I visited a spraying contractor that flies its own fleet over paddies and orchards and mends it in its own shed. They want an eight-rotor crop-spraying drone. We would build 300 a year.

What they need:

- It carries 10 L of liquid and can hover for nine minutes on one charge, starting full.
- If one motor stops, a full machine must stay level and land.
- It flies on packs they already own: 6-cell, 22.2 V, 16 Ah, 170 × 66 × 86 mm, 1.95 kg each. They use two per flight and change them without tools.
- It sprays at least 2 L/min at 3 bar through their stock of flanged 110-015 fan tips, which are held by 11/16-16 cap nuts. The lines see up to 3.5 bar.
- It covers a strip at least 3 m wide from 2 m above the crop. Nothing may drip once the pump stops.
- For travel it stands in a van on 1,700 × 850 mm of floor, under a shelf at 900 mm. One person gets it ready by hand.
- Two people lift it, so it weighs no more than 20 kg with packs and an empty tank.
- Pilots land hard and drifting. Allow for 2 g, and for 150 N of drag along one side of the landing gear.
- It works in pesticide mist and is rinsed every evening with a gentle hose.
- A broken blade or arm is changed beside the field with hexagon keys and a small spanner, leaving the other arms in place.

Our trade is machining and sheet metal. We have no carbon fibre, and our moulds have no unscrewing cores.

---

**What a full tank asks of eight rotors**

I budget 15 kg for the machine with packs, so it takes off at 25 kg. That is 245 N, or 30.7 N per rotor. If one motor stops, the other seven must balance lift, tilt and yaw. They can do it with 43 N on each of the four rotors nearest the dead one, 36 N on the one opposite and 18 N on the last two. Each rotor must therefore give well over 43 N. An 18 × 8 inch propeller should give 33 N at 5,000 rpm and 65 N at 7,000 rpm, which is 2.1 times the weight in all.

Ideal hover power is 30.7 × √(30.7 / (2 × 1.2 × 0.164)) = 271 W. At 65 % disc efficiency this is 417 W, or 0.83 N m at about 4,800 rpm. The bought 180 rpm/V motor is rated at 0.9 N m. Full thrust would need 1.75 N m against a peak of 1.6, so I expect nearer 60 N until a thrust stand says otherwise.

**Disc size against van floor**

The motors sit on a 1,300 mm circle, so neighbours are 497 mm apart and the 457 mm discs clear each other by 40 mm. Discs of 22 inches with the same gap need a motor radius of 783 mm. The two arms that stay fixed would then span about 1,790 mm, too wide for the van. Discs of 15 inches raise hover power by a fifth and cut nine minutes to seven and a half.

The packs in series hold 2 × 22.2 × 16 = 710 Wh at 44.4 V. Eight rotors at 80 % electrical efficiency, plus a 60 W pump, draw about 4.2 kW. Nine minutes use 630 Wh.

**Six arms fold down, two carry the legs**

If all eight arms folded, the legs would have to start from the hub plates, which end 165 mm out, and splay round a tank 200 mm to each side. That also adds two joints, for a width the van doesn't need. So the two side arms stay fixed and carry the legs 187 mm out, leaning 13°, with skids 660 mm apart.

The other six arms could fold up or down. Folding up, thrust would work to open the joint and the lock would carry 65 N × 0.519 m = 34 N m. Folding down, thrust presses the joint shut. The fold ends at 75°. At 90° the arm ends would lie 649 mm under the arm axis, which is only 640 mm above the ground. At 75° the lowest nozzle clears the ground by about 9 mm, or 6 mm if the skids' foam sleeves are pressed down to the metal tees.

**A joint that thrust holds shut**

A knuckle on the tube turns on a 6 mm stainless pin, 17 mm below the arm's axis, in a yoke between the hub plates. Under thrust its heel bears on the yoke's back wall, up to 39 mm above the pin, with about 33.7 / 0.039 = 865 N. The pin sees 16 MPa in double shear.

An M10 knob with a tapered dog locks the arm and carries only the arm's weight on the ground. Four turns free it, and a clip keeps it captive. Two shoulder screws running in slots end the fold. Disc springs under their heads press nylon washers on the yoke with about 490 N each. The brake is then 2 × 490 × 0.2 × 0.018 = 3.5 N m, so a released arm doesn't drop hard.

**Drifting landings**

A drag of 150 N at the skid, 619 mm below the arm, twists the side tube with 93 N m. Clamps alone could slip, so two M4 bolts key the leg to the tube and two more key the tube to the hub. Each hole edge takes 46 / 0.039 = 1.2 kN. In a 40 × 1 mm tube of 6061-T6 that is 300 MPa in bearing, against about 400 at yield. A 30 mm tube would reach 400. The strut, 35 × 1 mm, bends at 93 MPa where it leaves its socket, and at about 100 MPa with the 2 g landing load added.

**Tank, pump and four tips**

The HDPE tank holds 14 L to the brim and funnels to a central sump. Four sheet hangers hold it 130 mm under the hub, which leaves room for the pump and hoses. A bought diaphragm pump gives up to 5 L/min and 3.5 bar. Four tips pass about 0.6 L/min each at 3 bar, 2.4 L/min in all.

The tips hang 722 mm out, under the discs, on the side arms and the two rear diagonal arms. Each has a drip valve: a spring holds a 6 mm ball on a cone with about 0.35 N over 7.5 mm², so it opens near 0.5 bar. Hoses run outside the arms with a loop at each fold, and the manifold hangs below the lower plate, away from the electrics.

**Current and cables in the hub**

Eight 40 A speed controllers are screwed to the aluminium lower plate, which spreads their heat. A distribution board in a gasketed box under the tray links the packs. Phase wires run inside the arms from slack loops in the hub. Pump, flow meter and lamp have sealed sockets, no two alike. The rotors' supply has no fuse, because a blown one would drop the aircraft; each controller limits its own current.

**Making 300 a year**

- Hub and motor plates are laser-cut 2 mm 6061. Tray and shelf are routed phenolic laminate.
- Arms, struts and skids are sawn aluminium tube with drilled holes.
- Clamps, yokes, knuckles and leg fittings are milled, so most of their features are plain bores and profiles. Pins, knobs and spacers are turned.
- The 4,800 blades a year, in two hands, justify injection moulds in glass-filled nylon. The gate is at the thick root, so that it stays packed while it sets.
- The tank is rotationally moulded with its outside threads. The filler caps are moulded plain and their inside thread is cut afterwards, for want of an unscrewing core.
- Cover and board box are moulded ASA with 1.5° and 1° of draft.

**Assembly and a broken arm**

Arms are built on the bench and screwed to the lower plate, and the upper plate closes the hub. Locks, pump, legs and tank follow. The tray goes on with its board, then propellers and packs.

To change a folding arm, take off the packs, peel up their rubber pads and take out the tray's four screws. Lift the tray on its looped leads. Unplug the motor through the 160 mm opening, then remove four screws above and four below. With the lock lifted off, the arm slides out with its yoke. On a spraying arm the hose is pulled off too, and on the lamp's arm the lamp is unplugged. For a blade, two screws free the propeller from the motor, then one shoulder screw and nut free the blade.

**Check against the brief**

- 10 L: met, 14 L to the brim.
- Nine minutes: missed at full weight once charge is kept for landing. The sum leaves 11 % in the packs. A metal frame may come out 2 kg over budget, and then a full-weight hover would empty them. Flat packs drop the machine, so the flight controller is set to land it at 42 V, or 3.5 V a cell under load. About a fifth of the charge should then be left, which a hover trial must confirm. With that fifth held back, 568 Wh last 8.1 minutes; may the nine count while the tank sprays empty? At 2 L/min that takes five minutes, and the 15 kg left hover on 4.2 × 0.6 × √0.6 = 1.95 kW, so nine minutes would use at most 350 + 130 = 480 Wh.
- One motor out: to be tested. At 43 N a motor needs about 1.16 N m, above its 0.9 rating though under its peak, so the pilot must land soon. It also depends on the bought flight controller.
- Their packs, no tools: met, with straps and pull plugs, once our plugs are soldered to the packs' leads.
- 2 L/min at 3 bar: to be tested. The tips are rated for 2.4, but the drip valves take at least 0.5 bar, which leaves at most 2.2 from a line at 3 bar. Lines at 3.5 bar: to be tested.
- 3 m strip: to be tested. The tips lie 510 and 722 mm either side of the centre, so coverage in the middle relies on overlap.
- No drips: to be tested.
- Van space: met, 1,526 × 744 × 794 mm against 1,700 × 850 × 900, with all blades laid back. Made ready by one person: met, since the knobs and blade straps are worked by hand. The side arms' blades have no strap and rely on pivot friction. With one swung out at each end the length is 1,756 mm, so these arms need straps too.
- 20 kg: not shown yet. The 15 is a budget, so the pieces' masses must be added up and the first machine weighed.
- Hard landing: to be tested. The key bolt holes are the tightest point calculated; how far the side arms bend the hub plates is not calculated, and must be before release.
- Mist and rinsing: to be tested. The motors are open. Shielded bearings would let water in, so the motors are ordered with rubber-sealed ones, at the cost of a little friction. The speed controllers' plugs lie unsealed in the open hub and need sealed types or boots.
- Field repair: met for blades and folding arms, though the tray must be lifted for an arm. To be tested for the two side arms: the machine must be propped up and the leg taken off, and on one side the pump as well.

Two more weak spots remain. A thrown blade can maim, and a root 5 mm thick would bend at about 90 MPa at full thrust, close to the strength of damp nylon. The root is therefore 9 mm thick where it leaves the hub. That cuts the bending to 90 × (5 / 9)² = 28 MPa, and the blade's pull of 1.7 kN adds about 12. Fatigue, or voids in so thick a moulding, could still weaken it, so damp blades must pass a spin test before release. The stress at the edge of the pivot hole has still to be worked out. The tank has no drain cock; it empties through the pump or the lowered suction hose.

design.py (build123d, millimetres) builds the pieces and their assembly, and ends with product, the parts list, where each made piece names the folder of its shop programs. Part 1 of 3:

FILE: design.py
"""Eight-rotor crop sprayer: 1300 motor circle, 10 L load, six arms fold down, the two side arms carry the legs."""

import functools
import math

from build123d import *


# Layout. Heights on the frame count from the arms' axis; arm 1 points along +x.
ARMS = 8
ARM_STEP = 360 / ARMS
SIDE_ARMS = (1, 5)
FOLD_ARMS = (2, 3, 4, 6, 7, 8)
SPRAY_ARMS = (1, 2, 4, 5)
LAMP_ARM = 7
MOTOR_R = 650
NOZZLE_R = 722
TIP_R = 760
M3_CLEAR, M4_CLEAR = 3.4, 4.5
M4_CLOSE = 4.1  # for bolts and pins that key a tube against turning
BOND_PLAY = 0.3  # on the diameter: an epoxy line of 0.15, which also takes up the tube's tolerance
LEAD_IN = 0.5
SPRUNG_GRIP = 0.04  # sprung contacts and spring pins are drawn this tight

ARM_D, STRUT_D, SKID_D = 40, 35, 30
TUBE_WALL = 1
SIDE_TUBE_R = 112
WIRE_HOLE_R, WIRE_HOLE_D = 690, 14

PLATE_T = 2
PLATE_R = 165  # centre to flat
PLATE_CORNER = 10
GAP = 50
DECK_Z = GAP / 2 + PLATE_T
OPENING_D = 160  # a hand reaches the speed controllers' plugs through it
VENT_R, VENT_L, VENT_W = 115, 50, 20
SPACER_R, SPACER_D = 168, 7
SPACER_THREAD = 9
LEAD_HOLE_D = 14
CLINCH_HOLE = 4.2  # self-clinching nuts M3
PUMP_PLUG, METER_PLUG, LAMP_PLUG = (0, -42), (-42, 0), (-30, -30)  # sealed sockets that face down from the lower plate
PUMP_PLUG_D, SENSOR_PLUG_D, PLUG_PLAY = 12, 8, 0.3  # M12 to IEC 61076-2-101, M8 to IEC 61076-2-104

# Split clamps and motor plates
CLAMP_T, CLAMP_W, CLAMP_SPLIT, CLAMP_CORNER = 8, 58, 0.4, 2
CLAMP_BOLT_Y = 24.5
CLAMP_PITCH = 48
MOUNT_PIN_R, MOUNT_PIN = MOTOR_R - CLAMP_PITCH / 2, (4, 8)  # a pin in the inner saddle sets each motor upright on its tube
MOTOR_PLATE_L, MOTOR_PLATE_CORNER, MOTOR_PLATE_HOLE = 64, 4, 14

# Fold joint
ROOT_ROWS = (121, 158)
YOKE_FROM, YOKE_TO, YOKE_W = 117, 162, 64
YOKE_BACK, YOKE_INSIDE = 124, 48
YOKE_SCREW_Y, YOKE_THREAD = 28, 11
YOKE_CORNER, YOKE_RELIEF, YOKE_RELIEF_SLANT, YOKE_PORT = 2, 4.5, 30, 32
KNUCKLE_W, KNUCKLE_H, KNUCKLE_CORNER = 47.6, 48, 5
KNUCKLE_BLOCK, KNUCKLE_L, KNUCKLE_FLOOR = 20, 66, 17
COLLAR_D, KNUCKLE_PORT, PORT_EDGE, HEEL_R, HEEL_CHAMFER = 44, 24, 3, 8, 2
PIN_D, PIN_PLAY, PIN_EDGE = 6, 0.05, 7
PIN_GROOVE_D, PIN_GROOVE_W, PIN_END = 5, 0.75, 2  # for E-clips DIN 6799 5
PIVOT_R, PIVOT_Z = YOKE_BACK + PIN_EDGE, PIN_EDGE - KNUCKLE_H / 2
CROSS_BOLT_R = 178
FOLD_TUBE_R = YOKE_BACK + KNUCKLE_FLOOR
FOLD = 75
STOP_R, STOP_SLOT_W = 18, 6.5  # two shoulder screws on the knuckle run in slots of the yoke and end the fold
STOP_D, STOP_L, STOP_THREAD, STOP_THREAD_L, STOP_HEAD = 6, 16, 5, 9.5, (10, 4.5)  # ISO 7379
FRICTION_WASHER, DISC_SPRING = (18, 6.4, 2), (15, 6.2)  # each screw presses a washer on the yoke with 490 N: 3.5 N m brake the arm and keep it folded
DISC_STACK = KNUCKLE_W / 2 + STOP_L - YOKE_W / 2 - FRICTION_WASHER[2]  # seven springs in series, 7.7 high when free; the first lies with its rim on the washer
NOTCH_W = 49
LOCK_R, DOG_D, LOCK_HOLE_DEPTH, LOCK_MOUTH = 133, 6, 8, 7
DOG_L, DOG_TIP_D, DOG_TAPER = 5, 2, 3  # the taper draws up an arm that hangs 3 degrees low
LOCK_PLATE_T, LOCK_SCOOP_D, LOCK_SCOOP_DEPTH = 6, 26, 11
LOCK_BOSS_D, LOCK_H, KEEPER_BORE, KEEPER_HOLE = 28, 14, 13, 15
BRAKE_RING, BRAKE_GROOVE_D, BRAKE_GROOVE_W, BRAKE_GROOVE_DEPTH = (20, 2), 22.7, 2.5, 1.1  # an O-ring under the knob keeps it from shaking loose
KNOB_D, KNOB_H, KNOB_DISH_D, KNOB_DISH = 40, 12, 32, 8
KNOB_THREAD, KNOB_PITCH, KNOB_THREAD_L, KNOB_TURNS, KNOB_GAP = 10, 1.5, 14, 4, 0.5
KNOB_SHANK = DECK_Z + LOCK_H + KNOB_GAP - KNUCKLE_H / 2
KNOB_REACH = KNOB_SHANK + DOG_L
KNOB_NECK_D, KEEPER_GROOVE_D, KEEPER_Z, CLIP_T = 8.2, 6, 1.2, 0.7  # an E-clip DIN 6799 6 over the shoulder ends the knob's four turns
KEEPER_DEPTH = KNUCKLE_H / 2 + KEEPER_Z + CLIP_T + KNOB_TURNS * KNOB_PITCH - DECK_Z
KNOB_RELIEF_D, KNOB_RELIEF_W, KNOB_EDGE, KNOB_LEAD = 7.8, 3, 1.5, 0.9

# Motor and propeller
MOTOR_D, MOTOR_H, MOTOR_SHAFT, MOTOR_BOLTS = 54, 42, 6, 25
MOTOR_SLOTS, MOTOR_POLES = 24, 28
BEARING_SEATS = (4, 23)
PROP_BOLTS, PROP_BORE = 18, 6.05
BLADE_PIVOT, BLADE_ROOT_D, BLADE_ROOT_T = 24, 20, 10
BLADE_FOLD, BLADE_SWING = 90, 117  # the blades fold back along the arm, and spin opens them; further on they meet the hub's sleeves
BLADE_BOLT_D, BLADE_BOLT_L, BLADE_THREAD, BLADE_THREAD_L, BLADE_BOLT_HEAD = 5, 16, 4, 8, (9, 4)  # each blade turns on the plain shoulder of a screw that reaches into both hub plates
BLADE_HOLE = 5.1
HUB_W, HUB_T, BLADE_WASHER, HUB_SLEEVE = 16, 3, (12, 5.2, 0.5), (6, 3.2)
HUB_GAP = BLADE_ROOT_T + 2 * BLADE_WASHER[2]
BLADE_STRAP_R, BLADE_STRAP_W, BLADE_STRAP_T = 500, 12, 1.5  # stays on the arm in flight, and goes round the folded blades for transport
BLADE = [  # radius, chord seen from above, thickness, angle, sweep: 18 x 8 inch, 33 N at 5000 rpm and 65 N at 7000
    (26, 17, 9, 0, 0), (36, 23, 8.8, 4, 0), (52, 35, 7, 17, 0), (72, 45, 5.4, 22, 0), (100, 48, 4.2, 18, 0),
    (130, 45, 3.2, 14, 0), (160, 39, 2.8, 11.5, 0), (190, 31, 2.3, 9.5, 0.5), (214, 23, 1.9, 8.5, 2), (228, 12, 1.6, 8, 5)]
BLADE_EDGE, BLADE_CAMBER = 0.9, 0.0018  # camber: share of the chord for each degree of the angle
PROP_POSE = (15, -15, 0, 15, 15, -15, 0, 15)

# Legs
LEG_R, LEG_LEAN, LEG_LENGTH = 187, 13, 635
SOCKET_FROM, SOCKET_TO, SOCKET_W = -16, 30, 66
SOCKET_EAR, SOCKET_NECK_W, SOCKET_NECK_Z = 14, 44, 28
SOCKET_SHOULDER, SOCKET_FLOOR, SOCKET_END = 32, 33, 88  # along the leg
SOCKET_SCREWS_X, SOCKET_SCREW_Y, SOCKET_THREAD = (-8, 22), 28, 11
BOSS_D = 41
LEG_BOLTS_X, LEG_BOLT_SEAT = (-2, 16), 23  # two bolts through cap and tube key the leg to its arm
LEG_CAP_R, LEG_CAP_EAR, LEG_CAP_ROOT, SPOT_FACE_D = 23.5, 8, 8.5, 8
STRUT_BOLT = 26
TEE_R, TEE_L, TEE_W, TEE_SHOULDER, TEE_FLOOR, TEE_H = 18, 44, 43, 20, 22, 70
SKID_L, SLEEVE_D, SLEEVE_BORE = 500, 42, 29.2
SKID_PIN = (4, 36)
PLUG_HEAD, PLUG_SHANK, PLUG_GRIP = 3, 12, 0.1
ARM_Z = SLEEVE_D / 2 + LEG_LENGTH * math.cos(math.radians(LEG_LEAN))

# Tank: each lump is its half outline from the front, its half outline from the side, and its edge radius; heights from the funnel's floor
TANK_H, TANK_TOP, TANK_WALL, TANK_BLEND = 257, 253, 3, 2
LEDGE_T = 26
TANK_LUMPS = [
    ([(36, 0), (200, 183), (200, TANK_TOP)], [(33, 0), (106, 147), (106, TANK_TOP)], 16),  # funnel
    ([(20, 10), (80, 140), (80, 244)], [(34, 10), (114, 62), (114, 244)], 10),  # keel
    ([(84, TANK_H - LEDGE_T), (84, TANK_H)], [(144, TANK_H - LEDGE_T), (144, TANK_H)], 8),  # ledges
    ([(36, 108), (36, 244)], [(106, 108), (124, 124), (124, 244)], 7)]  # ribs under the ledges
TANK_BOLT_X, TANK_BOLT_Y, TANK_BOLT_HOLE = 66, 127, 9
TANK_SLEEVE_D, TANK_WASHER = 8, (15, 5.3, 1.2)  # the bolts are drawn tight on sleeves, not on the hollow ledge
NECK_X, NECK_Y, NECK_D, NECK_TOP = 141, -30, 66, 284
NECK_PITCH, NECK_TURNS, NECK_BEAD_START = 6, 1.5, 14  # moulded buttress thread, from this far under the rim up
NECK_BEAD = (2.2, 3.2, 10, 35)  # height, width at the root, angles of the loaded flank and of the back
CAP_BORE, CAP_GROOVE_D, CAP_GROOVE_W, FLANK_PLAY = 67, 71.4, 3, 0.05  # the threads overlap 1.7 a side, and clear a neck that comes out 1 % large
CAP_RELIEF_D, CAP_RELIEF = 71.7, 7  # the cap's thread is cut in the moulding, for want of an unscrewing core
SUMP_D, SUMP_L, SUMP_PITCH, SUMP_TURNS, SUMP_BEAD_START = 30, 15, 4, 2, 2.5
SUMP_BEAD = (1.5, 2.4, 27, 27)
HANGER_H, HANGER_W, HANGER_T, HANGER_BEND, HANGER_CORNER, HANGER_HOLES = 130, 34, 3, 4, 5, (5.5, 4.5)
HANGER_TOP_Y, HANGER_FOOT, HANGER_TOE, HANGER_FLANGE = 66, 20, 11, 18
TANK_Z = -DECK_Z - HANGER_H - TANK_H
CAP_D, CAP_H, CAP_WALL, CAP_RIBS, CAP_RIB_D, CAP_VENT, CAP_DRAFT = 77, 24, 3, 24, 3.4, 2, 0.6
GASKET_T, GASKET_SQUEEZE = 2, 0.35
CAP_GASKET = (CAP_RELIEF_D + 0.4, 58)
CAP_FLANK = math.tan(math.radians(NECK_BEAD[2]))
CAP_GROOVE_Z = GASKET_SQUEEZE - GASKET_T - NECK_BEAD_START - NECK_BEAD[1] / 2 + (CAP_GROOVE_D - NECK_D) / 2 * CAP_FLANK - FLANK_PLAY + CAP_GROOVE_W / 2
SUMP_GASKET = (30.5, 15.5)
OUTLET_D, OUTLET_THREAD_L, OUTLET_FLOOR, OUTLET_WAIST, OUTLET_BALL_Z = 38, 13, 3, 24, -23
FLANGE_D, FLANGE_T, FLANGE_THREAD, FLANGE_SPIGOT, FLANGE_TAP = 30.5, 2.5, 18, 8, 9.5  # a union nut draws the outlet's flange onto the sump, whichever way the meter points
OUTLET_BORE, OUTLET_BORE_DEPTH, OUTLET_RISE = 12, 29, 22
OUTLET_NUT_EYE, OUTLET_NUT_BORE, OUTLET_GROOVE_D, OUTLET_GROOVE_W, OUTLET_RELIEF_D, OUTLET_RELIEF = 24.5, 31.1, 33.9, 2.5, 34.2, 4.5
OUTLET_FLANK = 0.85  # the groove's upper wall bears this far over the middle of the sump's thread
OUTLET_GROOVE_Z = GASKET_T - GASKET_SQUEEZE + SUMP_BEAD_START + OUTLET_FLANK - OUTLET_GROOVE_W / 2 - SUMP_PITCH / 2

# Pump, manifold and nozzles
PUMP_X, PUMP_DROP, PUMP_SCREWS = 42, 42, ((5, -31), (5, 31), (29, -31), (29, 31))
PUMP_FOOT = (56, 72, 3)  # the pump comes off from below, out of nuts pressed into the plate
MANIFOLD_Y, MANIFOLD_AF, MANIFOLD_H, MANIFOLD_PORT_Z, MANIFOLD_SCREW_Y = 58, 46, 23, 12, 17  # it hangs under the lower plate, so no liquid joint lies among the electrics
INLET_THREAD, INLET_PITCH, PORT_THREAD, PORT_DEPTH = 10, 1, 6, 8  # push-in fittings M10 x 1 and M6
INLET_DEPTH = 16
HOSE_D, HOSE_Y, HOSE_TIES = 6, 24.6, (270, 560)  # the nozzles' hoses are tied along the rear side of their arms
ELBOW_Z, ELBOW_REACH = 10, 19
BRACKET_L, BRACKET_W, BRACKET_DROP, BRACKET_WINDOW, BRACKET_BASE, BRACKET_CHAMFER = 46, 20, 50, 22, 10, 7
BRACKET_SCREW_X, BRACKET_THREAD = 17, 13
CRUSH_D, CRUSH_L, CRUSH_HOLE = 5, 40, 5.2  # the bracket's screws pull on sleeves that stand on the tube's lower wall
CRUSH_Z = -math.sqrt((ARM_D / 2 - TUBE_WALL) ** 2 - (CRUSH_D / 2) ** 2)
NOZZLE_THREAD, FINE_PITCH, FINE_RELIEF = 14, 1, (1.4, 2)  # relief: under the thread's diameter, and wide
BODY_D, BODY_L, BODY_NECK_D, BODY_NECK_L, BODY_SHOULDER = 32, 46, 18, 6, 6
SEAT_Z, SEAT_BORE, CHAMBER_D, BALL_D, VALVE_LIFT = -19, 2.5, 8, 6, 1.5  # drip valve
BODY_THREAD_L, RING_SEAT_D, RING_SEAT_DEPTH = 12, 17.8, 1.2
STEM_D, STEM_L, STEM_SPIGOT, STEM_BORE, STEM_CHAMBER = 23, 35, 10, 4, 9
TIP_THREAD, TIP_PITCH, TIP_SPIGOT, TIP_RELIEF = 17.46, 1.588, 11, (15, 3)  # 11/16-16 UN, the thread of spray-tip cap nuts
TIP_FLANGE_D, TIP_FLANGE_T, TIP_D, TIP_L = 15, 2, 12, 9  # the tip is turned across the track, then its cap nut clamps it on the stem
TIP_GASKET, TIP_SEAT_D = (STEM_CHAMBER, 1.5), 12.8  # an O-ring in the stem's end face
TIP_Z = -STEM_L - TIP_SPIGOT
TIP_NUT_H, TIP_NUT_FLOOR, TIP_NUT_NOSE = 14.5, 2.5, 19
SPRING_D, SPRING_WIRE, SPRING_FREE, SPRING_COILS = 5.5, 0.4, 13.5, 9  # opens at 0.5 bar
DRILL_POINT = 118
BALL_Z = SEAT_Z - BALL_D / 2 / math.sin(math.radians(DRILL_POINT / 2))
SPRING_Z = STEM_SPIGOT - BODY_L
SPRING_L = BALL_Z - math.sqrt((BALL_D / 2) ** 2 - (SPRING_D / 2 - SPRING_WIRE) ** 2) - SPRING_Z

# Tray, packs and avionics
POST_L, POST_X, POST_Y = 32, 79, 54
TRAY_L, TRAY_W, TRAY_T, TRAY_CORNER = 240, 184, 3, 10
TRAY_WING, TRAY_SPINE = 128, 124  # the corners are cut away over the lock knobs
TRAY_Z = DECK_Z + POST_L
TRAY_TOP = TRAY_Z + TRAY_T
PACK_X, PACK_W, PACK_L, PACK_H, PACK_CORNER = 79, 66, 170, 86, 9
PAD_L, PAD_W, PAD_T, PAD_CORNER = 122, 50, 2, 5
STRAP_Y, STRAP_W, STRAP_T = 32, 20, 2
COVER_Y, COVER_W, COVER_L, COVER_H, COVER_WALL, COVER_CORNER, COVER_DRAFT = 19, 84, 118, 80, 2, 8, 1.5
COVER_EAR, COVER_EAR_W, COVER_EAR_T = 66, 14, 2.5
SHELF_W, SHELF_L, SHELF_POST_X, SHELF_POST_Y, SHELF_NOTCH = 70, 102, 29, 45, (18, 70)
SHELF_Z = TRAY_TOP + POST_L
COVER_NOTCH_X, COVER_NOTCH = -23, 4  # for the satellite receiver's lead
MAST_BAY, MAST_R, MAST_H, MAST_SCREW_Y = 3, 152, 106, 20  # behind the packs: the antenna is level with their tops, and the compass 210 from their leads
ESC_R, ESC_L, ESC_W, ESC_H, ESC_SCREWS_R = 112, 60, 24, 13, (104, 136)  # screwed on heat-sink paste to the lower plate, which spreads their heat to yokes and arms
ESC_HEAD, ESC_PLUG_L, POWER_PLUG_Z, PHASE_PLUG_Z = (10, 24), 14, 8, 18.5
LAMP_R, LAMP_L, LAMP_DROP, TIE_PITCH = 340, 46, 60, 28

# Distribution board, in a closed box under the tray
BOARD_W, BOARD_FRONT, BOARD_REAR, BOARD_T, BOARD_DROP, BOARD_CORNER = 76, -86, 70, 2, 22, 5
BOARD_HOLES = ((32, 53), (-32, 53), (-32, -68), (32, -68))
BOARD_Z = TRAY_Z - BOARD_DROP - BOARD_T
BOARD_Y, BOARD_L = (BOARD_FRONT + BOARD_REAR) / 2, BOARD_REAR - BOARD_FRONT
ESC_PADS = [(30, 12), (30, 36), (-30, 36), (-30, 12), (-30, -12), (-30, -36), (30, -36), (30, -12)]
ESC_PAD_Y, ESC_PAD_HOLE, SIGNAL_PAD_X = 3.5, 2.2, 4.2
PUMP_PADS, METER_PADS, LAMP_PADS = (18, 58), (0, 58), (-18, 58)
SOCKET_X, SOCKET_Y, POLE_PITCH, POLE_D, POLE_HOLE = 16, -68, 16, 6, 6.2  # the two packs' currents circle opposite ways, so their fields cancel
PLUG_L, PLUG_W, PLUG_CORNER, SOCKET_H, PLUG_H = 32, 16, 5, 28, 24
HARNESS_Y = 44
PACK_LEAD_RISE = 50  # the packs' leads arch high enough over their plugs to let them be pulled
ESC_LOOP_R, ESC_LOOP_W, ESC_LOOP_RISE, ESC_LEAD_PITCH = (32, 63), 27, (0, 4, 4, 7), 3  # every lead from the board lies in a loop in the hub, so the tray lifts far enough for a hand to reach the plugs
PUMP_LOOP, METER_LOOP, LAMP_LOOP = (14, 2, 6), (6, 14, -6), (-14, 2, 6)  # where each socket's lead rises out of its loop, and how far it steps aside
SOCKET_LOOP_W, SOCKET_LOOP_Z, SOCKET_LOOP_TOP = 24, 12, 19
BOX_WALL, BOX_ROOM, BOX_BOSS_D, BOX_BOSS_H, BOX_HOLE_D, BOX_DRAFT = 2, 1.5, 7, 4, 14, 1
BOX_Z = BOARD_Z - BOX_BOSS_H - BOX_WALL
BOX_GASKET_T, BOX_GASKET_SQUEEZE, BOX_GASKET_W, BOX_APRON = 3, 1, 5, 50
BOX_H = TRAY_Z - BOX_GASKET_T + BOX_GASKET_SQUEEZE - BOX_Z

UP = (Align.CENTER, Align.CENTER, Align.MIN)
DOWN = (Align.CENTER, Align.CENTER, Align.MAX)


def corners(x, y, at_y=0):
    return [(sx * x, at_y + sy * y) for sx, sy in ((1, 1), (-1, 1), (-1, -1), (1, -1))]


def turned(n, x, y=0, between=False):
    """The point x out and y across on arm n, or on the line half way to the next arm."""
    a = math.radians(ARM_STEP * (n - 1 + between / 2))
    return x * math.cos(a) - y * math.sin(a), x * math.sin(a) + y * math.cos(a)


def point_depth(d):
    """Length of a drill's point."""
    return d / 2 / math.tan(math.radians(DRILL_POINT / 2))


ALL_ARMS = range(1, ARMS + 1)
YOKE_SCREWS = [(x, s * YOKE_SCREW_Y) for x in ROOT_ROWS for s in (-1, 1)]
ROOT_BOLTS = [(x, s * CLAMP_BOLT_Y) for x in ROOT_ROWS for s in (-1, 1)]
CLAMP_HOLES = [(0, s * CLAMP_BOLT_Y) for s in (-1, 1)]
CLAMP_BOLTS = corners(CLAMP_PITCH / 2, CLAMP_BOLT_Y)
ROOT_KEYS = [turned(n, x) for n in SIDE_ARMS for x in ROOT_ROWS]  # bolts through both plates, clamp and tube take the leg's torque
MOTOR_SCREWS = [turned(n, MOTOR_BOLTS / 2) for n in (2, 4, 6, 8)]
PROP_SCREWS = [(s * PROP_BOLTS / 2, 0) for s in (-1, 1)]
BLADE_BOLTS = [(s * BLADE_PIVOT, 0) for s in (1, -1)]
LEG_BOLTS = [(x, 0) for x in LEG_BOLTS_X]
SOCKET_SCREWS = [(x, s * SOCKET_SCREW_Y) for x in SOCKET_SCREWS_X for s in (-1, 1)]
SPACERS = [turned(n, SPACER_R, between=True) for n in ALL_ARMS]
FRAME_HOLES = [turned(n, *p) for n in ALL_ARMS for p in (ROOT_BOLTS if n in SIDE_ARMS else YOKE_SCREWS)] + SPACERS
HANGER_BOLTS = corners(TANK_BOLT_X, HANGER_TOP_Y)
TANK_BOLTS = corners(TANK_BOLT_X, TANK_BOLT_Y)
NECKS = [(s * NECK_X, NECK_Y) for s in (-1, 1)]
PUMP_HOLES = [(PUMP_X + x, y) for x, y in PUMP_SCREWS]
MANIFOLD_SCREWS = [(0, s * MANIFOLD_SCREW_Y) for s in (-1, 1)]
MANIFOLD_NUTS = [(x, MANIFOLD_Y + y) for x, y in MANIFOLD_SCREWS]
ESC_SCREWS = [turned(n, x, between=True) for n in ALL_ARMS for x in ESC_SCREWS_R]
MAST_SCREWS = [turned(MAST_BAY, MAST_R, s * MAST_SCREW_Y, between=True) for s in (-1, 1)]
PACK_SOCKETS = [(s * SOCKET_X, SOCKET_Y) for s in (1, -1)]
BOX_LEADS = [*ESC_PADS, PUMP_PADS, METER_PADS, LAMP_PADS]
TRAY_POSTS = corners(POST_X, POST_Y)
SHELF_POSTS = corners(SHELF_POST_X, SHELF_POST_Y, COVER_Y)
COVER_SCREWS = [(0, COVER_Y + s * COVER_EAR) for s in (-1, 1)]


# ---------------------------------------------------------------- plates

def make_lower_plate():
    with BuildPart() as part:
        with BuildSketch() as outline:
            RegularPolygon(PLATE_R, ARMS, major_radius=False, rotation=ARM_STEP / 2)
            fillet(outline.vertices(), PLATE_CORNER)
        extrude(amount=PLATE_T)
        with BuildSketch():  # the folding arms swing down through these notches
            with Locations(*[Rot(0, 0, ARM_STEP * (n - 1)) * Pos(YOKE_BACK + PLATE_R / 4, 0) for n in FOLD_ARMS]):
                RectangleRounded(PLATE_R / 2, NOTCH_W, 3.5)
        extrude(amount=PLATE_T, mode=Mode.SUBTRACT)
        for holes, d in ((FRAME_HOLES + ESC_SCREWS, M3_CLEAR), (PUMP_HOLES + MANIFOLD_NUTS, CLINCH_HOLE), (HANGER_BOLTS + ROOT_KEYS, M4_CLEAR),
                         ([PUMP_PLUG], PUMP_PLUG_D + PLUG_PLAY), ([METER_PLUG, LAMP_PLUG], SENSOR_PLUG_D + PLUG_PLAY)):
            with Locations(*holes):
                Hole(d / 2)
    return part.part


def make_upper_plate():
    with BuildPart() as part:
        with BuildSketch() as outline:
            RegularPolygon(PLATE_R, ARMS, major_radius=False, rotation=ARM_STEP / 2)
            fillet(outline.vertices(), PLATE_CORNER)
            Circle(OPENING_D / 2, mode=Mode.SUBTRACT)
            with PolarLocations(VENT_R, ARMS, ARM_STEP / 2):  # warm air leaves over each speed controller
                SlotOverall(VENT_L, VENT_W, mode=Mode.SUBTRACT)
        extrude(amount=PLATE_T)
        for holes, d in ((FRAME_HOLES + TRAY_POSTS, M3_CLEAR), (ROOT_KEYS, M4_CLEAR), (MAST_SCREWS, CLINCH_HOLE), ([turned(n, LOCK_R) for n in FOLD_ARMS], KEEPER_HOLE)):
            with Locations(*holes):
                Hole(d / 2)
    return part.part


def make_tray():
    with BuildPart() as part:
        with BuildSketch() as outline:
            Rectangle(TRAY_L, TRAY_WING)
            Rectangle(TRAY_SPINE, TRAY_W)
            fillet(outline.vertices(), TRAY_CORNER)
            for side in (-1, 1):
                with Locations(*corners(PACK_X + side * (PACK_W + STRAP_T) / 2, STRAP_Y)):
                    SlotOverall(STRAP_W + 6, 4, rotation=90, mode=Mode.SUBTRACT)
            with Locations(*PACK_SOCKETS):
                RectangleRounded(PLUG_W + 1, PLUG_L + 1, PLUG_CORNER, mode=Mode.SUBTRACT)
        extrude(amount=TRAY_T)
        for holes, d in ((SHELF_POSTS + list(BOARD_HOLES), M3_CLEAR), (COVER_SCREWS, CLINCH_HOLE), ([(0, HARNESS_Y)], LEAD_HOLE_D)):
            with Locations(*holes):
                Hole(d / 2)
        with Locations(*[(x, y, TRAY_T) for x, y in TRAY_POSTS]):
            CounterSinkHole(M3_CLEAR / 2, 6.8 / 2, counter_sink_angle=90)  # ISO 10642 M3
    return part.part


def make_shelf():
    with BuildPart() as part:
        with BuildSketch():
            RectangleRounded(SHELF_W, SHELF_L, 6)
            with Locations((-SHELF_W / 2, 0), (SHELF_W / 2, 0)):
                RectangleRounded(*SHELF_NOTCH, 4, mode=Mode.SUBTRACT)
        extrude(amount=TRAY_T)
        with Locations(*corners(SHELF_POST_X, SHELF_POST_Y)):
            Hole(M3_CLEAR / 2)
    return part.part


def make_motor_plate():
    with BuildPart() as part:
        with BuildSketch():
            RectangleRounded(MOTOR_PLATE_L, CLAMP_W, MOTOR_PLATE_CORNER)
            Circle(MOTOR_PLATE_HOLE / 2, mode=Mode.SUBTRACT)
        extrude(amount=PLATE_T)
        with Locations(*CLAMP_BOLTS, *MOTOR_SCREWS):
            Hole(M3_CLEAR / 2)
    return part.part


def pillar(length):
    with BuildPart() as part:
        Cylinder(SPACER_D / 2, length, align=UP)
        chamfer(part.edges().filter_by(GeomType.CIRCLE), 0.3)
        with Locations(Plane.XY.offset(length), -Plane.XY):
            Hole(3 / 2, SPACER_THREAD)  # M3
    return part.part


def make_spacer():
    return pillar(GAP)


def make_post():
    return pillar(POST_L)


# ---------------------------------------------------------------- arms

SIDE_TUBE_KEYS = [*ROOT_ROWS, *[LEG_R + x for x in LEG_BOLTS_X]]


def arm_tube(root, nozzle, folds):
    """A tube from radius root to the tip, along x."""
    with BuildPart() as part:
        with BuildSketch(Plane.YZ):
            Circle(ARM_D / 2)
            Circle(ARM_D / 2 - TUBE_WALL, mode=Mode.SUBTRACT)
        extrude(amount=TIP_R - root)
        with Locations((WIRE_HOLE_R - root, 0, 0)):
            Cylinder(WIRE_HOLE_D / 2, ARM_D, align=UP, mode=Mode.SUBTRACT)
        with Locations((MOUNT_PIN_R - root, 0, 0)):
            Cylinder(M4_CLOSE / 2, ARM_D, align=UP, mode=Mode.SUBTRACT)
        if nozzle:
            with Locations((NOZZLE_R - root, 0, 0)):
                with Locations((-BRACKET_SCREW_X, 0), (BRACKET_SCREW_X, 0)):
                    Hole(M3_CLEAR / 2)
                    Cylinder(CRUSH_HOLE / 2, ARM_D, align=UP, mode=Mode.SUBTRACT)
        with Locations(*([Plane.XZ * Pos(CROSS_BOLT_R - root, 0)] if folds else [Pos(x - root, 0) for x in SIDE_TUBE_KEYS])):
            Hole(M4_CLOSE / 2)
    return part.part


def make_arm_tube():
    return arm_tube(FOLD_TUBE_R, nozzle=False, folds=True)


def make_spray_tube():
    return arm_tube(FOLD_TUBE_R, nozzle=True, folds=True)


def make_side_tube():
    return arm_tube(SIDE_TUBE_R, nozzle=True, folds=False)


def clamp_half():
    with BuildPart() as part:
        with BuildSketch(Plane.YZ) as outline:
            with Locations((0, CLAMP_SPLIT)):
                Rectangle(CLAMP_W, GAP / 2 - CLAMP_SPLIT, align=(Align.CENTER, Align.MIN))
            fillet(outline.vertices().group_by(Axis.Y)[-1], CLAMP_CORNER)
            Circle(ARM_D / 2, mode=Mode.SUBTRACT)
        extrude(amount=CLAMP_T / 2, both=True)
    return part.part


def make_clamp_cap():
    with BuildPart() as part:
        add(clamp_half())
        Hole(M4_CLOSE / 2)
        with Locations(*CLAMP_HOLES):
            Hole(M3_CLEAR / 2)
    return part.part


def make_clamp_saddle():
    """Tapped M3 from both ends: for the cap below and the plate above."""
    with BuildPart() as part:
        add(clamp_half())
        Hole(M4_CLOSE / 2)
        with Locations(*CLAMP_HOLES):
            Hole(3 / 2)
    return part.part


def make_yoke():
    """Origin on the arm's axis, in the face that stops the open arm."""
    with BuildPart() as part:
        with BuildSketch():
            with Locations(((YOKE_FROM + YOKE_TO) / 2 - YOKE_BACK, 0)):
                RectangleRounded(YOKE_TO - YOKE_FROM, YOKE_W, YOKE_CORNER)
            Rectangle(YOKE_W, YOKE_INSIDE, align=(Align.MIN, Align.CENTER), mode=Mode.SUBTRACT)
            slant = math.radians(YOKE_RELIEF_SLANT)
            with Locations(*[(YOKE_RELIEF * math.sin(slant), s * (YOKE_INSIDE / 2 - YOKE_RELIEF * math.cos(slant))) for s in (-1, 1)]):  # reliefs for the knuckle's edges, slanted to spare the back wall
                Circle(YOKE_RELIEF, mode=Mode.SUBTRACT)
        extrude(amount=GAP / 2, both=True)
        with Locations(Plane.YZ):
            Hole(YOKE_PORT / 2)
        with Locations(Plane.XZ * Pos(PIN_EDGE, PIVOT_Z)):
            Hole(PIN_D / 2)
        with BuildSketch(Plane.XZ):
            spare = math.degrees((STOP_SLOT_W - STOP_D) / 2 / STOP_R)
            with BuildLine(mode=Mode.PRIVATE) as swing:
                CenterArc((PIN_EDGE, PIVOT_Z), STOP_R, 90 - FOLD + spare, FOLD + 2)
            SlotArc(swing.edge(), STOP_SLOT_W)
        extrude(amount=YOKE_W, both=True, mode=Mode.SUBTRACT)
        for z, align in ((GAP / 2, DOWN), (-GAP / 2, UP)):
            with Locations(*[(x - YOKE_BACK, y, z) for x, y in YOKE_SCREWS]):
                Cylinder(3 / 2, YOKE_THREAD, align=align, mode=Mode.SUBTRACT)  # M3
    return part.part


def make_knuckle():
    """Origin on the arm's axis, in the heel."""
    with BuildPart() as part:
        with BuildSketch(Plane.YZ):
            RectangleRounded(KNUCKLE_W, KNUCKLE_H, KNUCKLE_CORNER)
        extrude(amount=KNUCKLE_BLOCK)
        with BuildSketch(Plane.XZ) as heel:
            Rectangle(KNUCKLE_BLOCK, KNUCKLE_H, align=(Align.MIN, Align.CENTER))
            fillet(heel.vertices().group_by(Axis.X)[0].sort_by(Axis.Y)[0], HEEL_R)
            chamfer(heel.vertices().group_by(Axis.Y)[-1].sort_by(Axis.X)[0], HEEL_CHAMFER)
        extrude(amount=KNUCKLE_W, both=True, mode=Mode.INTERSECT)
        with BuildSketch(Plane.YZ.offset(KNUCKLE_BLOCK)):
            Circle(COLLAR_D / 2)
        extrude(amount=KNUCKLE_L - KNUCKLE_BLOCK)
        with Locations(Plane.YZ.offset(KNUCKLE_L)):
            CounterBoreHole(KNUCKLE_PORT / 2, (ARM_D + BOND_PLAY) / 2, KNUCKLE_L - KNUCKLE_FLOOR)
        chamfer(part.edges().group_by(Axis.X)[-1], LEAD_IN)
        fillet(part.edges().filter_by(GeomType.CIRCLE).filter_by(lambda edge: edge.is_closed).sort_by(Axis.X)[0], PORT_EDGE)  # the wires bend over this edge
        with Locations(Plane.XZ * Pos(PIN_EDGE, PIVOT_Z + STOP_R)):
            Hole(STOP_THREAD / 2)
        with Locations(Plane.XZ * Pos(PIN_EDGE, PIVOT_Z)):
            Hole(PIN_D / 2)
        with Locations(Plane.XZ * Pos(CROSS_BOLT_R - YOKE_BACK, 0)):
            Hole(M4_CLOSE / 2)
        with Locations((LOCK_R - YOKE_BACK, 0, KNUCKLE_H / 2)):
            CounterSinkHole(DOG_D / 2, LOCK_MOUTH / 2, LOCK_HOLE_DEPTH, 90)
    return part.part


PIN_GRIP = YOKE_W + 0.2
PIN_L = PIN_GRIP + 2 * (PIN_GROOVE_W + PIN_END)


def make_fold_pin():
    with BuildPart() as part:
        Cylinder((PIN_D - PIN_PLAY) / 2, PIN_L)
        chamfer(part.edges().filter_by(GeomType.CIRCLE), LEAD_IN)
        with BuildSketch(*[Plane.XY.offset(s * (PIN_GRIP + PIN_GROOVE_W) / 2) for s in (-1, 1)]):
            Circle(PIN_D)
            Circle(PIN_GROOVE_D / 2, mode=Mode.SUBTRACT)
        extrude(amount=PIN_GROOVE_W / 2, both=True, mode=Mode.SUBTRACT)
    return part.part


def make_lock_plate():
    """Origin on the knob's axis. Its screws are tightened with the knob home, which takes up the tolerances."""
    with BuildPart() as part:
        with BuildSketch():
            with Locations(((YOKE_FROM + YOKE_TO) / 2 - LOCK_R, 0)):
                RectangleRounded(YOKE_TO - YOKE_FROM, YOKE_W, 4)
                with Locations((0, -YOKE_W / 2), (0, YOKE_W / 2)):
                    RectangleRounded(LOCK_SCOOP_D, 2 * LOCK_SCOOP_DEPTH, 8, mode=Mode.SUBTRACT)
            with Locations((YOKE_TO - LOCK_R, 0)):
                RectangleRounded(2 * LOCK_SCOOP_DEPTH + 6, LOCK_SCOOP_D + 6, 8, mode=Mode.SUBTRACT)
        extrude(amount=LOCK_PLATE_T)
        Cylinder(LOCK_BOSS_D / 2, LOCK_H, align=UP)
        Cylinder(KEEPER_BORE / 2, KEEPER_DEPTH, align=UP, mode=Mode.SUBTRACT)
        with BuildSketch(Plane.XY.offset(LOCK_H)):
            Circle((BRAKE_GROOVE_D + BRAKE_GROOVE_W) / 2)
            Circle((BRAKE_GROOVE_D - BRAKE_GROOVE_W) / 2, mode=Mode.SUBTRACT)
        extrude(amount=-BRAKE_GROOVE_DEPTH, mode=Mode.SUBTRACT)
        Hole(KNOB_THREAD / 2)
        with Locations(*[(x - LOCK_R, y) for x, y in YOKE_SCREWS]):
            Hole(M3_CLEAR / 2)
    return part.part


def make_lock_knob():
    """A knurled head, an M10 thread, a neck whose shoulder presses on the knuckle, and a tapered dog that enters it."""
    with BuildPart() as part:
        Cylinder(KNOB_D / 2, KNOB_H, align=UP)
        chamfer(part.edges().filter_by(GeomType.CIRCLE), KNOB_EDGE)
        Cylinder(KNOB_RELIEF_D / 2, KNOB_RELIEF_W, align=DOWN)
        with Locations((0, 0, -KNOB_RELIEF_W)):
            Cylinder(KNOB_THREAD / 2, KNOB_THREAD_L - KNOB_RELIEF_W, align=DOWN)
        chamfer(part.edges().filter_by(GeomType.CIRCLE).sort_by(Axis.Z)[0], KNOB_LEAD)
        with Locations((0, 0, -KNOB_SHANK)):
            Cylinder(KNOB_NECK_D / 2, KNOB_SHANK - KNOB_THREAD_L, align=UP)
            Cylinder((DOG_D - PIN_PLAY) / 2, DOG_L - DOG_TAPER, align=DOWN)
        with Locations((0, 0, -KNOB_REACH)):
            Cone(DOG_TIP_D / 2, (DOG_D - PIN_PLAY) / 2, DOG_TAPER, align=UP)
        with BuildSketch(Plane.XY.offset(KEEPER_Z + CLIP_T - KNOB_SHANK)):
            Circle(KNOB_NECK_D)
            Circle(KEEPER_GROOVE_D / 2, mode=Mode.SUBTRACT)
        extrude(amount=-PIN_GROOVE_W, mode=Mode.SUBTRACT)
        with Locations((0, 0, KNOB_H)):
            Hole(KNOB_DISH_D / 2, KNOB_DISH)
    return part.part


# ---------------------------------------------------------------- propellers

def blade_section(chord, thickness, angle, sweep, hand):
    """Points from the trailing edge over the back, round the nose and along the face; a cambered section with a blunt tail."""
    points = []
    for k in range(-8, 9):
        u = (1 - math.cos(k * math.pi / 8)) / 2
        half = 5 * (thickness - BLADE_EDGE / 2) * (0.2969 * math.sqrt(u) - 0.126 * u - 0.3516 * u ** 2 + 0.2843 * u ** 3 - 0.1036 * u ** 4) + BLADE_EDGE / 2 * math.sqrt(u)
        y = chord * (0.5 - u)
        camber = chord * angle * BLADE_CAMBER * 4 * u * (1 - u)
        points.append((hand * (y - sweep), BLADE_ROOT_T / 2 + y * math.tan(math.radians(angle)) + camber + (half if k < 0 else -half)))
    return points


@functools.cache
def blade(hand):
    """Origin on its pivot, under the root; hand 1 lifts when it turns anticlockwise, seen from above."""
    with BuildPart() as part:
        for radius, *row in BLADE:
            points = blade_section(*row, hand)
            with BuildSketch(Plane.YZ.offset(radius - BLADE_PIVOT)):
                with BuildLine():
                    Spline(*points)
                    Line(points[-1], points[0])
                make_face()
        loft()
        Cylinder(BLADE_ROOT_D / 2, BLADE_ROOT_T, align=UP)
        Hole(BLADE_HOLE / 2)
    return part.part


def make_blade_ccw():
    return blade(1)


def make_blade_cw():
    return blade(-1)


def make_hub_plate():
    with BuildPart() as part:
        with BuildSketch():
            SlotCenterToCenter(2 * BLADE_PIVOT, HUB_W)
        extrude(amount=HUB_T)
        for holes, d in (([(0, 0)], PROP_BORE), (PROP_SCREWS, M3_CLEAR), (BLADE_BOLTS, BLADE_HOLE)):
            with Locations(*holes):
                Hole(d / 2)
    return part.part


# ---------------------------------------------------------------- legs

LEANING = Rot(0, -LEG_LEAN, 0)


def socket_blank():
    """The socket's outline along the arm, before the boss is cut."""
    half = [(SOCKET_W / 2, -CLAMP_SPLIT), (SOCKET_W / 2, -SOCKET_EAR), (SOCKET_NECK_W / 2, -SOCKET_NECK_Z), (SOCKET_NECK_W / 2, -SOCKET_END - 4)]
    with BuildPart() as part:
        with BuildSketch(Plane.YZ.offset(SOCKET_FROM)) as outline:
            Polygon(*reversed(half), *[(-y, z) for y, z in half], align=None)
            fillet(outline.vertices().group_by(Axis.Y)[1], LEG_CAP_ROOT)
            Circle(ARM_D / 2, mode=Mode.SUBTRACT)
        extrude(amount=SOCKET_TO - SOCKET_FROM)
    return part.part


def make_leg_socket():
    """Origin where the leg's axis meets the arm's."""
    with BuildPart() as part:
        add(socket_blank())
        shoulder = Plane(LEANING * Pos(0, 0, -SOCKET_SHOULDER))
        split(bisect_by=shoulder, keep=Keep.TOP)
        with BuildSketch(shoulder):
            Circle(BOSS_D / 2)
        extrude(amount=SOCKET_SHOULDER - SOCKET_END)
        with Locations(LEANING * Pos(0, 0, -SOCKET_END) * Rot(180, 0, 0)):
            CounterSinkHole((STRUT_D + BOND_PLAY) / 2, (STRUT_D + BOND_PLAY) / 2 + LEAD_IN, SOCKET_END - SOCKET_FLOOR, 90)
        with Locations(LEANING * Pos(0, 0, -SOCKET_FLOOR - STRUT_BOLT) * Rot(90, 0, 0)):
            Hole(M4_CLEAR / 2)
        with Locations(*SOCKET_SCREWS):
            Cylinder(4 / 2, SOCKET_THREAD + CLAMP_SPLIT, align=DOWN, mode=Mode.SUBTRACT)  # M4
        with Locations(*LEG_BOLTS):
            Cylinder(4 / 2, SOCKET_FLOOR + 5, align=DOWN, mode=Mode.SUBTRACT)  # M4
    return part.part


def make_leg_cap():
    with BuildPart() as part:
        with BuildSketch(Plane.YZ.offset(SOCKET_FROM)) as outline:
            Circle(LEG_CAP_R)
            Rectangle(SOCKET_W, 2 * LEG_CAP_EAR)
            fillet(outline.vertices().filter_by(lambda v: abs(v.X) < LEG_CAP_R and v.Y > 1), LEG_CAP_ROOT)
            Circle(ARM_D / 2, mode=Mode.SUBTRACT)
            split(bisect_by=Plane.XZ.offset(-CLAMP_SPLIT), keep=Keep.BOTTOM)
        extrude(amount=SOCKET_TO - SOCKET_FROM)
        with Locations(*SOCKET_SCREWS):
            Hole(M4_CLEAR / 2)
            with Locations((0, 0, LEG_CAP_EAR)):
                Cylinder(SPOT_FACE_D / 2, LEG_CAP_R, align=UP, mode=Mode.SUBTRACT)
        with Locations(*LEG_BOLTS):
            Hole(M4_CLOSE / 2)
            with Locations((0, 0, LEG_BOLT_SEAT)):
                Cylinder(SPOT_FACE_D / 2, LEG_CAP_R, align=UP, mode=Mode.SUBTRACT)
    return part.part


STRUT_L = LEG_LENGTH - SOCKET_FLOOR - TEE_FLOOR


def make_strut():
    with BuildPart() as part:
        with BuildSketch():
            Circle(STRUT_D / 2)
            Circle(STRUT_D / 2 - TUBE_WALL, mode=Mode.SUBTRACT)
        extrude(amount=STRUT_L)
        with Locations(*[Plane.XZ * Pos(0, z) for z in (STRUT_BOLT, STRUT_L - STRUT_BOLT)]):
            Hole(M4_CLEAR / 2)
    return part.part


def make_skid_tee():
    """Origin on the skid's axis; the strut stands along z."""
    with BuildPart() as part:
        with BuildSketch(Plane.XZ):
            with BuildLine():
                keel = CenterArc((0, 0), TEE_R, 190, 160)
                Polyline(keel @ 1, (TEE_W / 2, TEE_SHOULDER - 3), (TEE_W / 2, TEE_SHOULDER), (-TEE_W / 2, TEE_SHOULDER), (-TEE_W / 2, TEE_SHOULDER - 3), keel @ 0)
            make_face()
        extrude(amount=TEE_L / 2, both=True)
        with Locations((0, 0, TEE_SHOULDER)):
            Cylinder(BOSS_D / 2, TEE_H - TEE_SHOULDER, align=UP)
        with Locations((0, 0, TEE_H)):
            CounterSinkHole((STRUT_D + BOND_PLAY) / 2, (STRUT_D + BOND_PLAY) / 2 + LEAD_IN, TEE_H - TEE_FLOOR, 90)
        with Locations(Plane.XZ.offset(TEE_L / 2)):
            CounterSinkHole((SKID_D + BOND_PLAY) / 2, (SKID_D + BOND_PLAY) / 2 + LEAD_IN, TEE_L, 90)
        with Locations(Plane.XZ * Pos(0, TEE_FLOOR + STRUT_BOLT)):
            Hole(M4_CLEAR / 2)
        with Locations(Plane.YZ):
            Hole(SKID_PIN[0] / 2)
    return part.part


def ring(outer, inner, length):
    with BuildPart() as part:
        with BuildSketch():
            Circle(outer / 2)
            Circle(inner / 2, mode=Mode.SUBTRACT)
        extrude(amount=length)
    return part.part


def make_skid():
    with BuildPart() as part:
        add(ring(SKID_D, SKID_D - 2 * TUBE_WALL, SKID_L))
        with Locations(Plane.YZ * Pos(0, SKID_L / 2)):
            Hole(SKID_PIN[0] / 2)
    return part.part


SLEEVE_L = (SKID_L - TEE_L) / 2


def make_skid_sleeve():
    return ring(SLEEVE_D, SLEEVE_BORE, SLEEVE_L)


# ---------------------------------------------------------------- tank

def tank_lump(front, side, radius, inset):
    with BuildPart() as part:
        for plane, half, mode in ((Plane.XZ, front, Mode.ADD), (Plane.YZ, side, Mode.INTERSECT)):
            with BuildSketch(plane):
                Polygon(*half, *[(-u, v) for u, v in reversed(half)], align=None)
                if inset:
                    offset(amount=-inset, kind=Kind.INTERSECTION)
            extrude(amount=TANK_H, both=True, mode=mode)
        fillet(part.edges(), radius - inset)
    return part.part


def helical(root, section, pitch, turns):
    """A section (out from the radius root, up) swept in half turns; it starts on +x at z = 0 and climbs to the right."""
    with BuildPart() as half_turn:
        with BuildLine():
            Helix(pitch, pitch / 2, root)
        with BuildSketch(Plane.XZ):
            Polygon(*[(root + r, z) for r, z in section], align=None)
        sweep(is_frenet=True)
    return [Pos(0, 0, k * pitch / 2) * Rot(0, 0, 180 * k) * half_turn.part for k in range(round(2 * turns))]


def thread_bead(root, bead, pitch, turns):
    """A moulded thread on the radius root; its loaded flank is the lower one."""
    h, w = bead[:2]
    loaded, back = (math.tan(math.radians(a)) for a in bead[2:])
    return helical(root, [(-0.6, w / 2 + 0.6 * back), (h, w / 2 - h * back), (h, h * loaded - w / 2), (-0.6, -w / 2 - 0.6 * loaded)], pitch, turns)


@functools.cache
def tank_form(inset):
    """The tank's outside, or its room at inset."""
    with BuildPart() as part:
        add(tank_lump(*TANK_LUMPS[0], inset))
        for lump in TANK_LUMPS[1:]:
            add(tank_lump(*lump, inset))
            fillet(part.edges(Select.NEW), TANK_BLEND + inset)
        with Locations(*[(x, y, NECK_TOP) for x, y in NECKS]):
            Cylinder(NECK_D / 2 - inset, NECK_TOP - TANK_TOP + 2 * TANK_WALL, align=DOWN)
        fillet(part.edges(Select.NEW), TANK_BLEND + inset)
        with Locations((0, 0, -SUMP_L)):
            Cylinder(SUMP_D / 2 - inset, SUMP_L + 2 * TANK_WALL, align=UP)
        fillet(part.edges(Select.NEW), TANK_BLEND + inset)
        if not inset:
            with Locations(*[(x, y, NECK_TOP - NECK_BEAD_START) for x, y in NECKS]):
                add(thread_bead(NECK_D / 2, NECK_BEAD, NECK_PITCH, NECK_TURNS))
            with Locations((0, 0, SUMP_BEAD_START - SUMP_L)):
                add(thread_bead(SUMP_D / 2, SUMP_BEAD, SUMP_PITCH, SUMP_TURNS))
        with BuildSketch(Plane.XY.offset(TANK_H)):  # each bolt lies in a slot of the ledge
            with Locations(*corners(TANK_BOLT_X, TANK_BOLT_Y + LEDGE_T / 2)):
                SlotCenterToCenter(LEDGE_T, TANK_BOLT_HOLE + 2 * inset, rotation=90)
        extrude(amount=-LEDGE_T, mode=Mode.SUBTRACT)
    return part.part


def make_tank():
    with BuildPart() as part:
        add(tank_form(0))
        add(tank_form(TANK_WALL), mode=Mode.SUBTRACT)
    return part.part


HANGER_REACH = TANK_BOLT_Y - HANGER_TOP_Y
HANGER_PATH = [(HANGER_TOE, HANGER_T / 2), (-HANGER_FOOT, HANGER_T / 2), (HANGER_FLANGE - HANGER_REACH, HANGER_H - HANGER_T / 2), (-HANGER_REACH - HANGER_TOE, HANGER_H - HANGER_T / 2)]


def make_hanger():
    """Origin under the tank's bolt; y points away from the frame's middle."""
    with BuildPart() as part:
        with BuildSketch(Plane.YZ):
            with BuildLine() as middle:
                FilletPolyline(*HANGER_PATH, radius=HANGER_BEND + HANGER_T / 2)
            trace(middle.line, HANGER_T)
        extrude(amount=HANGER_W / 2, both=True)
        ends = part.edges().filter_by(Axis.Z).group_by(Axis.Y)
        fillet(ends[0] + ends[-1], HANGER_CORNER)
        for y, d in zip((0, -HANGER_REACH), HANGER_HOLES):
            with Locations((0, y)):
                Hole(d / 2)
    return part.part


def cap_blank(bore, draft, stock=0):
    with BuildPart() as part:
        with BuildSketch(Plane.XY.offset(CAP_WALL - CAP_H)):
            Circle(CAP_D / 2)
        extrude(amount=CAP_H, taper=1)
        fillet(part.edges().sort_by(Axis.Z)[-1], 2.5)
        with Locations((0, 0, CAP_WALL - CAP_H)):
            with PolarLocations(CAP_D / 2 - 0.4, CAP_RIBS):
                Cone(CAP_RIB_D / 2, CAP_RIB_D / 2 - 0.7, CAP_H - 3, align=UP)
        with BuildSketch(Plane.XY.offset(-stock)):
            Circle(bore / 2)
        extrude(amount=-CAP_H, taper=-draft, mode=Mode.SUBTRACT)
        Hole(CAP_VENT / 2)
    return part.part


def make_filler_cap():
    """Origin in the face that presses the gasket."""
    deep = (CAP_GROOVE_D - CAP_BORE) / 2 + 0.6
    root, mouth = CAP_GROOVE_W / 2, CAP_GROOVE_W / 2 + deep * CAP_FLANK
    with BuildPart() as part:
        add(cap_blank(CAP_BORE, 0))
        with Locations((0, 0, CAP_GROOVE_Z - 2 * NECK_PITCH)):
            add(helical(CAP_GROOVE_D / 2, [(0, root), (0, -root), (-deep, -mouth), (-deep, mouth)], NECK_PITCH, 4), mode=Mode.SUBTRACT)
        Cylinder(CAP_RELIEF_D / 2, CAP_RELIEF, align=DOWN, mode=Mode.SUBTRACT)
    return part.part


def make_cap_gasket():
    return ring(*CAP_GASKET, GASKET_T)


def make_sump_gasket():
    return ring(*SUMP_GASKET, GASKET_T)


OUTLET_PORT = Pos(0, 0, OUTLET_BALL_Z) * Rot(0, OUTLET_RISE - 90, 0) * Pos(0, 0, OUTLET_D / 2)

def make_outlet():
    """The ball under the sump, with M10 x 1 for the meter's nipple. Origin in the gasket's seat, as for its flange and nut."""
    with BuildPart() as part:
        with Locations((0, 0, OUTLET_BALL_Z)):
            Sphere(OUTLET_D / 2)
            Cylinder(OUTLET_WAIST / 2, -OUTLET_BALL_Z - FLANGE_T, align=UP)
        with Locations((0, 0, -FLANGE_T)):
            CounterBoreHole(OUTLET_BORE / 2, FLANGE_THREAD / 2, FLANGE_TAP, OUTLET_BORE_DEPTH - FLANGE_T)
            Hole((FLANGE_THREAD - FINE_PITCH) / 2, FLANGE_TAP + 1.5 * FINE_PITCH)
        with Locations(OUTLET_PORT):
            CounterBoreHole((INLET_THREAD - INLET_PITCH) / 2, INLET_THREAD / 2, PORT_DEPTH + 2, OUTLET_D / 2)
    return part.part


def make_outlet_flange():
    """M18 x 1 into the ball; its bore holds the strainer."""
    outside = [(r, -FLANGE_T - z) for r, z in spigot(FLANGE_SPIGOT, FLANGE_THREAD)]
    with BuildPart() as part:
        with BuildSketch(Plane.XZ):
            Polygon((0, 0), (FLANGE_D / 2, 0), (FLANGE_D / 2, -FLANGE_T), *outside, (0, -FLANGE_T - FLANGE_SPIGOT), align=None)
        revolve(axis=Axis.Z)
        Hole(OUTLET_BORE / 2)
    return part.part


def make_outlet_nut():
    """A square groove takes the sump's thread."""
    with BuildPart() as part:
        with Locations((0, 0, OUTLET_THREAD_L)):
            Cylinder(OUTLET_D / 2, OUTLET_THREAD_L + FLANGE_T + OUTLET_FLOOR, align=DOWN)
        chamfer(part.edges().filter_by(GeomType.CIRCLE), 1)
        with Locations((0, 0, OUTLET_THREAD_L)):
            CounterBoreHole(OUTLET_NUT_EYE / 2, OUTLET_NUT_BORE / 2, OUTLET_THREAD_L + FLANGE_T)
        with Locations(Pos(0, 0, OUTLET_GROOVE_Z) * Rot(0, 0, 180)):
            add(helical((OUTLET_GROOVE_D - OUTLET_GROOVE_W) / 2, corners(OUTLET_GROOVE_W / 2, OUTLET_GROOVE_W / 2), SUMP_PITCH, 4), mode=Mode.SUBTRACT)
        Cylinder(OUTLET_RELIEF_D / 2, OUTLET_RELIEF, align=UP, mode=Mode.SUBTRACT)
    return part.part


# ---------------------------------------------------------------- spray gear

PORTS = [Rot(0, 0, ARM_STEP * (n - 1)) * Pos(MANIFOLD_AF / 2, 0, MANIFOLD_PORT_Z) * Rot(0, 90, 0) for n in SPRAY_ARMS]


def make_manifold():
    with BuildPart() as part:
        with BuildSketch():
            RegularPolygon(MANIFOLD_AF / 2, ARMS, major_radius=False, rotation=ARM_STEP / 2)
        extrude(amount=MANIFOLD_H)
        Cylinder(INLET_THREAD / 2, PORT_DEPTH, align=UP, mode=Mode.SUBTRACT)
        Cylinder((INLET_THREAD - INLET_PITCH) / 2, INLET_DEPTH, align=UP, mode=Mode.SUBTRACT)
        with Locations(*PORTS):
            CounterBoreHole((PORT_THREAD - 1) / 2, PORT_THREAD / 2, PORT_DEPTH, MANIFOLD_AF / 2 - 2)
        with Locations(*MANIFOLD_SCREWS):
            Hole(M3_CLEAR / 2)
    return part.part


def make_nozzle_bracket():
    """Origin on the arm's axis."""
    with BuildPart() as part:
        with BuildSketch(Plane.XZ) as outline:
            Rectangle(BRACKET_L, BRACKET_DROP, align=(Align.CENTER, Align.MAX))
            chamfer(outline.vertices().group_by(Axis.Y)[0], BRACKET_CHAMFER)
            RectangleRounded(BRACKET_WINDOW, 2 * (BRACKET_DROP - BRACKET_BASE), 4.5, mode=Mode.SUBTRACT)
        extrude(amount=BRACKET_W / 2, both=True)
        with Locations(Plane.YZ):
            Hole(ARM_D / 2)
        Hole(NOZZLE_THREAD / 2)
        with Locations((-BRACKET_SCREW_X, 0), (BRACKET_SCREW_X, 0)):
            Cylinder(3 / 2, ARM_D / 2 + BRACKET_THREAD, align=DOWN, mode=Mode.SUBTRACT)  # M3
    return part.part


def spigot(length, d=NOZZLE_THREAD, relief=None):
    """Radius and height along a threaded spigot, from its relief (diameter, width) to its end face."""
    root, width = relief or (d - FINE_RELIEF[0], FINE_RELIEF[1])
    return [(root / 2, 0), (root / 2, width), (d / 2, width), (d / 2, length - 0.8), (d / 2 - 0.8, length)]


def make_nozzle_body():
    """Origin in the shoulder under the bracket. The point of the chamber is the drip valve's seat."""
    outside = [(BODY_D / 2 - 1, -BODY_L), (BODY_D / 2, 1 - BODY_L), (BODY_D / 2, -BODY_NECK_L - BODY_SHOULDER), (BODY_NECK_D / 2, -BODY_NECK_L), (BODY_NECK_D / 2, 0), *spigot(BRACKET_BASE)]
    inside = [(0, BRACKET_BASE), (0, SEAT_Z), (CHAMBER_D / 2, SEAT_Z - point_depth(CHAMBER_D)), (CHAMBER_D / 2, -BODY_L)]
    with BuildPart() as part:
        with BuildSketch(Plane.XZ):
            Polygon(*outside, *inside, align=None)
        revolve(axis=Axis.Z)
        with Locations((0, 0, BRACKET_BASE)):
            Hole(SEAT_BORE / 2)
            CounterBoreHole((PORT_THREAD - 1) / 2, PORT_THREAD / 2, PORT_DEPTH, BRACKET_BASE + BODY_NECK_L + BODY_SHOULDER)
        with Locations(Pos(0, 0, -BODY_L) * Rot(180, 0, 0)):
            CounterBoreHole(NOZZLE_THREAD / 2, RING_SEAT_D / 2, RING_SEAT_DEPTH, BODY_THREAD_L)
            Hole((NOZZLE_THREAD - FINE_PITCH) / 2, BODY_THREAD_L + 3)
    return part.part


def make_nozzle_stem():
    """Origin in the shoulder under the body. The tip's flange bears on its lower end face."""
    lower = [(r, -STEM_L - z) for r, z in reversed(spigot(TIP_SPIGOT, TIP_THREAD, TIP_RELIEF))]
    with BuildPart() as part:
        with BuildSketch(Plane.XZ):
            Polygon((0, -STEM_L - TIP_SPIGOT), *lower, (STEM_D / 2, -STEM_L), (STEM_D / 2, 0), *spigot(STEM_SPIGOT), (0, STEM_SPIGOT), align=None)
        revolve(axis=Axis.Z)
        with Locations(Pos(0, 0, -STEM_L - TIP_SPIGOT) * Rot(180, 0, 0)):
            CounterBoreHole(STEM_BORE / 2, STEM_CHAMBER / 2, STEM_L + TIP_SPIGOT - STEM_SPIGOT)
            Hole(TIP_SEAT_D / 2, RING_SEAT_DEPTH)
    return part.part


def make_valve_spring():
    return ring(SPRING_D, SPRING_D - 2 * SPRING_WIRE, SPRING_L)


# ---------------------------------------------------------------- electrics

def cover_form(inset):
    with BuildPart() as part:
        with BuildSketch():
            RectangleRounded(COVER_W - 2 * inset, COVER_L - 2 * inset, COVER_CORNER - inset)
        extrude(amount=COVER_H - inset, taper=COVER_DRAFT)
        fillet(part.edges().group_by(Axis.Z)[-1], 2 * COVER_WALL - inset)
    return part.part


def cover_notch():
    with BuildPart() as part:
        with BuildSketch():
            with Locations((COVER_NOTCH_X, COVER_L / 2)):
                Rectangle(COVER_NOTCH, 4 * COVER_WALL)
        extrude(amount=COVER_NOTCH, taper=3)
    return part.part


def make_cover():
    with BuildPart() as part:
        add(cover_form(0))
        with BuildSketch():
            SlotCenterToCenter(2 * COVER_EAR, COVER_EAR_W, rotation=90)
        extrude(amount=COVER_EAR_T)
        add(cover_form(COVER_WALL), mode=Mode.SUBTRACT)
        add(cover_notch(), mode=Mode.SUBTRACT)
        with Locations((0, -COVER_EAR), (0, COVER_EAR)):
            Hole(M3_CLEAR / 2)
    return part.part


def make_pack_pad():
    with BuildPart() as part:
        with BuildSketch():
            RectangleRounded(PAD_W, PAD_L, PAD_CORNER)
        extrude(amount=PAD_T)
    return part.part


def box_outline(grow):
    """Width, length and corner radius of an outline so far outside the board's."""
    return BOARD_W + 2 * grow, BOARD_L + 2 * grow, BOARD_CORNER + grow


def box_form(inset):
    with BuildPart() as part:
        with BuildSketch(Plane.XY.offset(inset)):
            with Locations((0, BOARD_Y)):
                RectangleRounded(*box_outline(BOX_ROOM + BOX_WALL - inset))
        extrude(amount=BOX_H - inset, taper=-BOX_DRAFT)
        fillet(part.edges().group_by(Axis.Z)[0], BOX_WALL + 0.5 - inset)
    return part.part
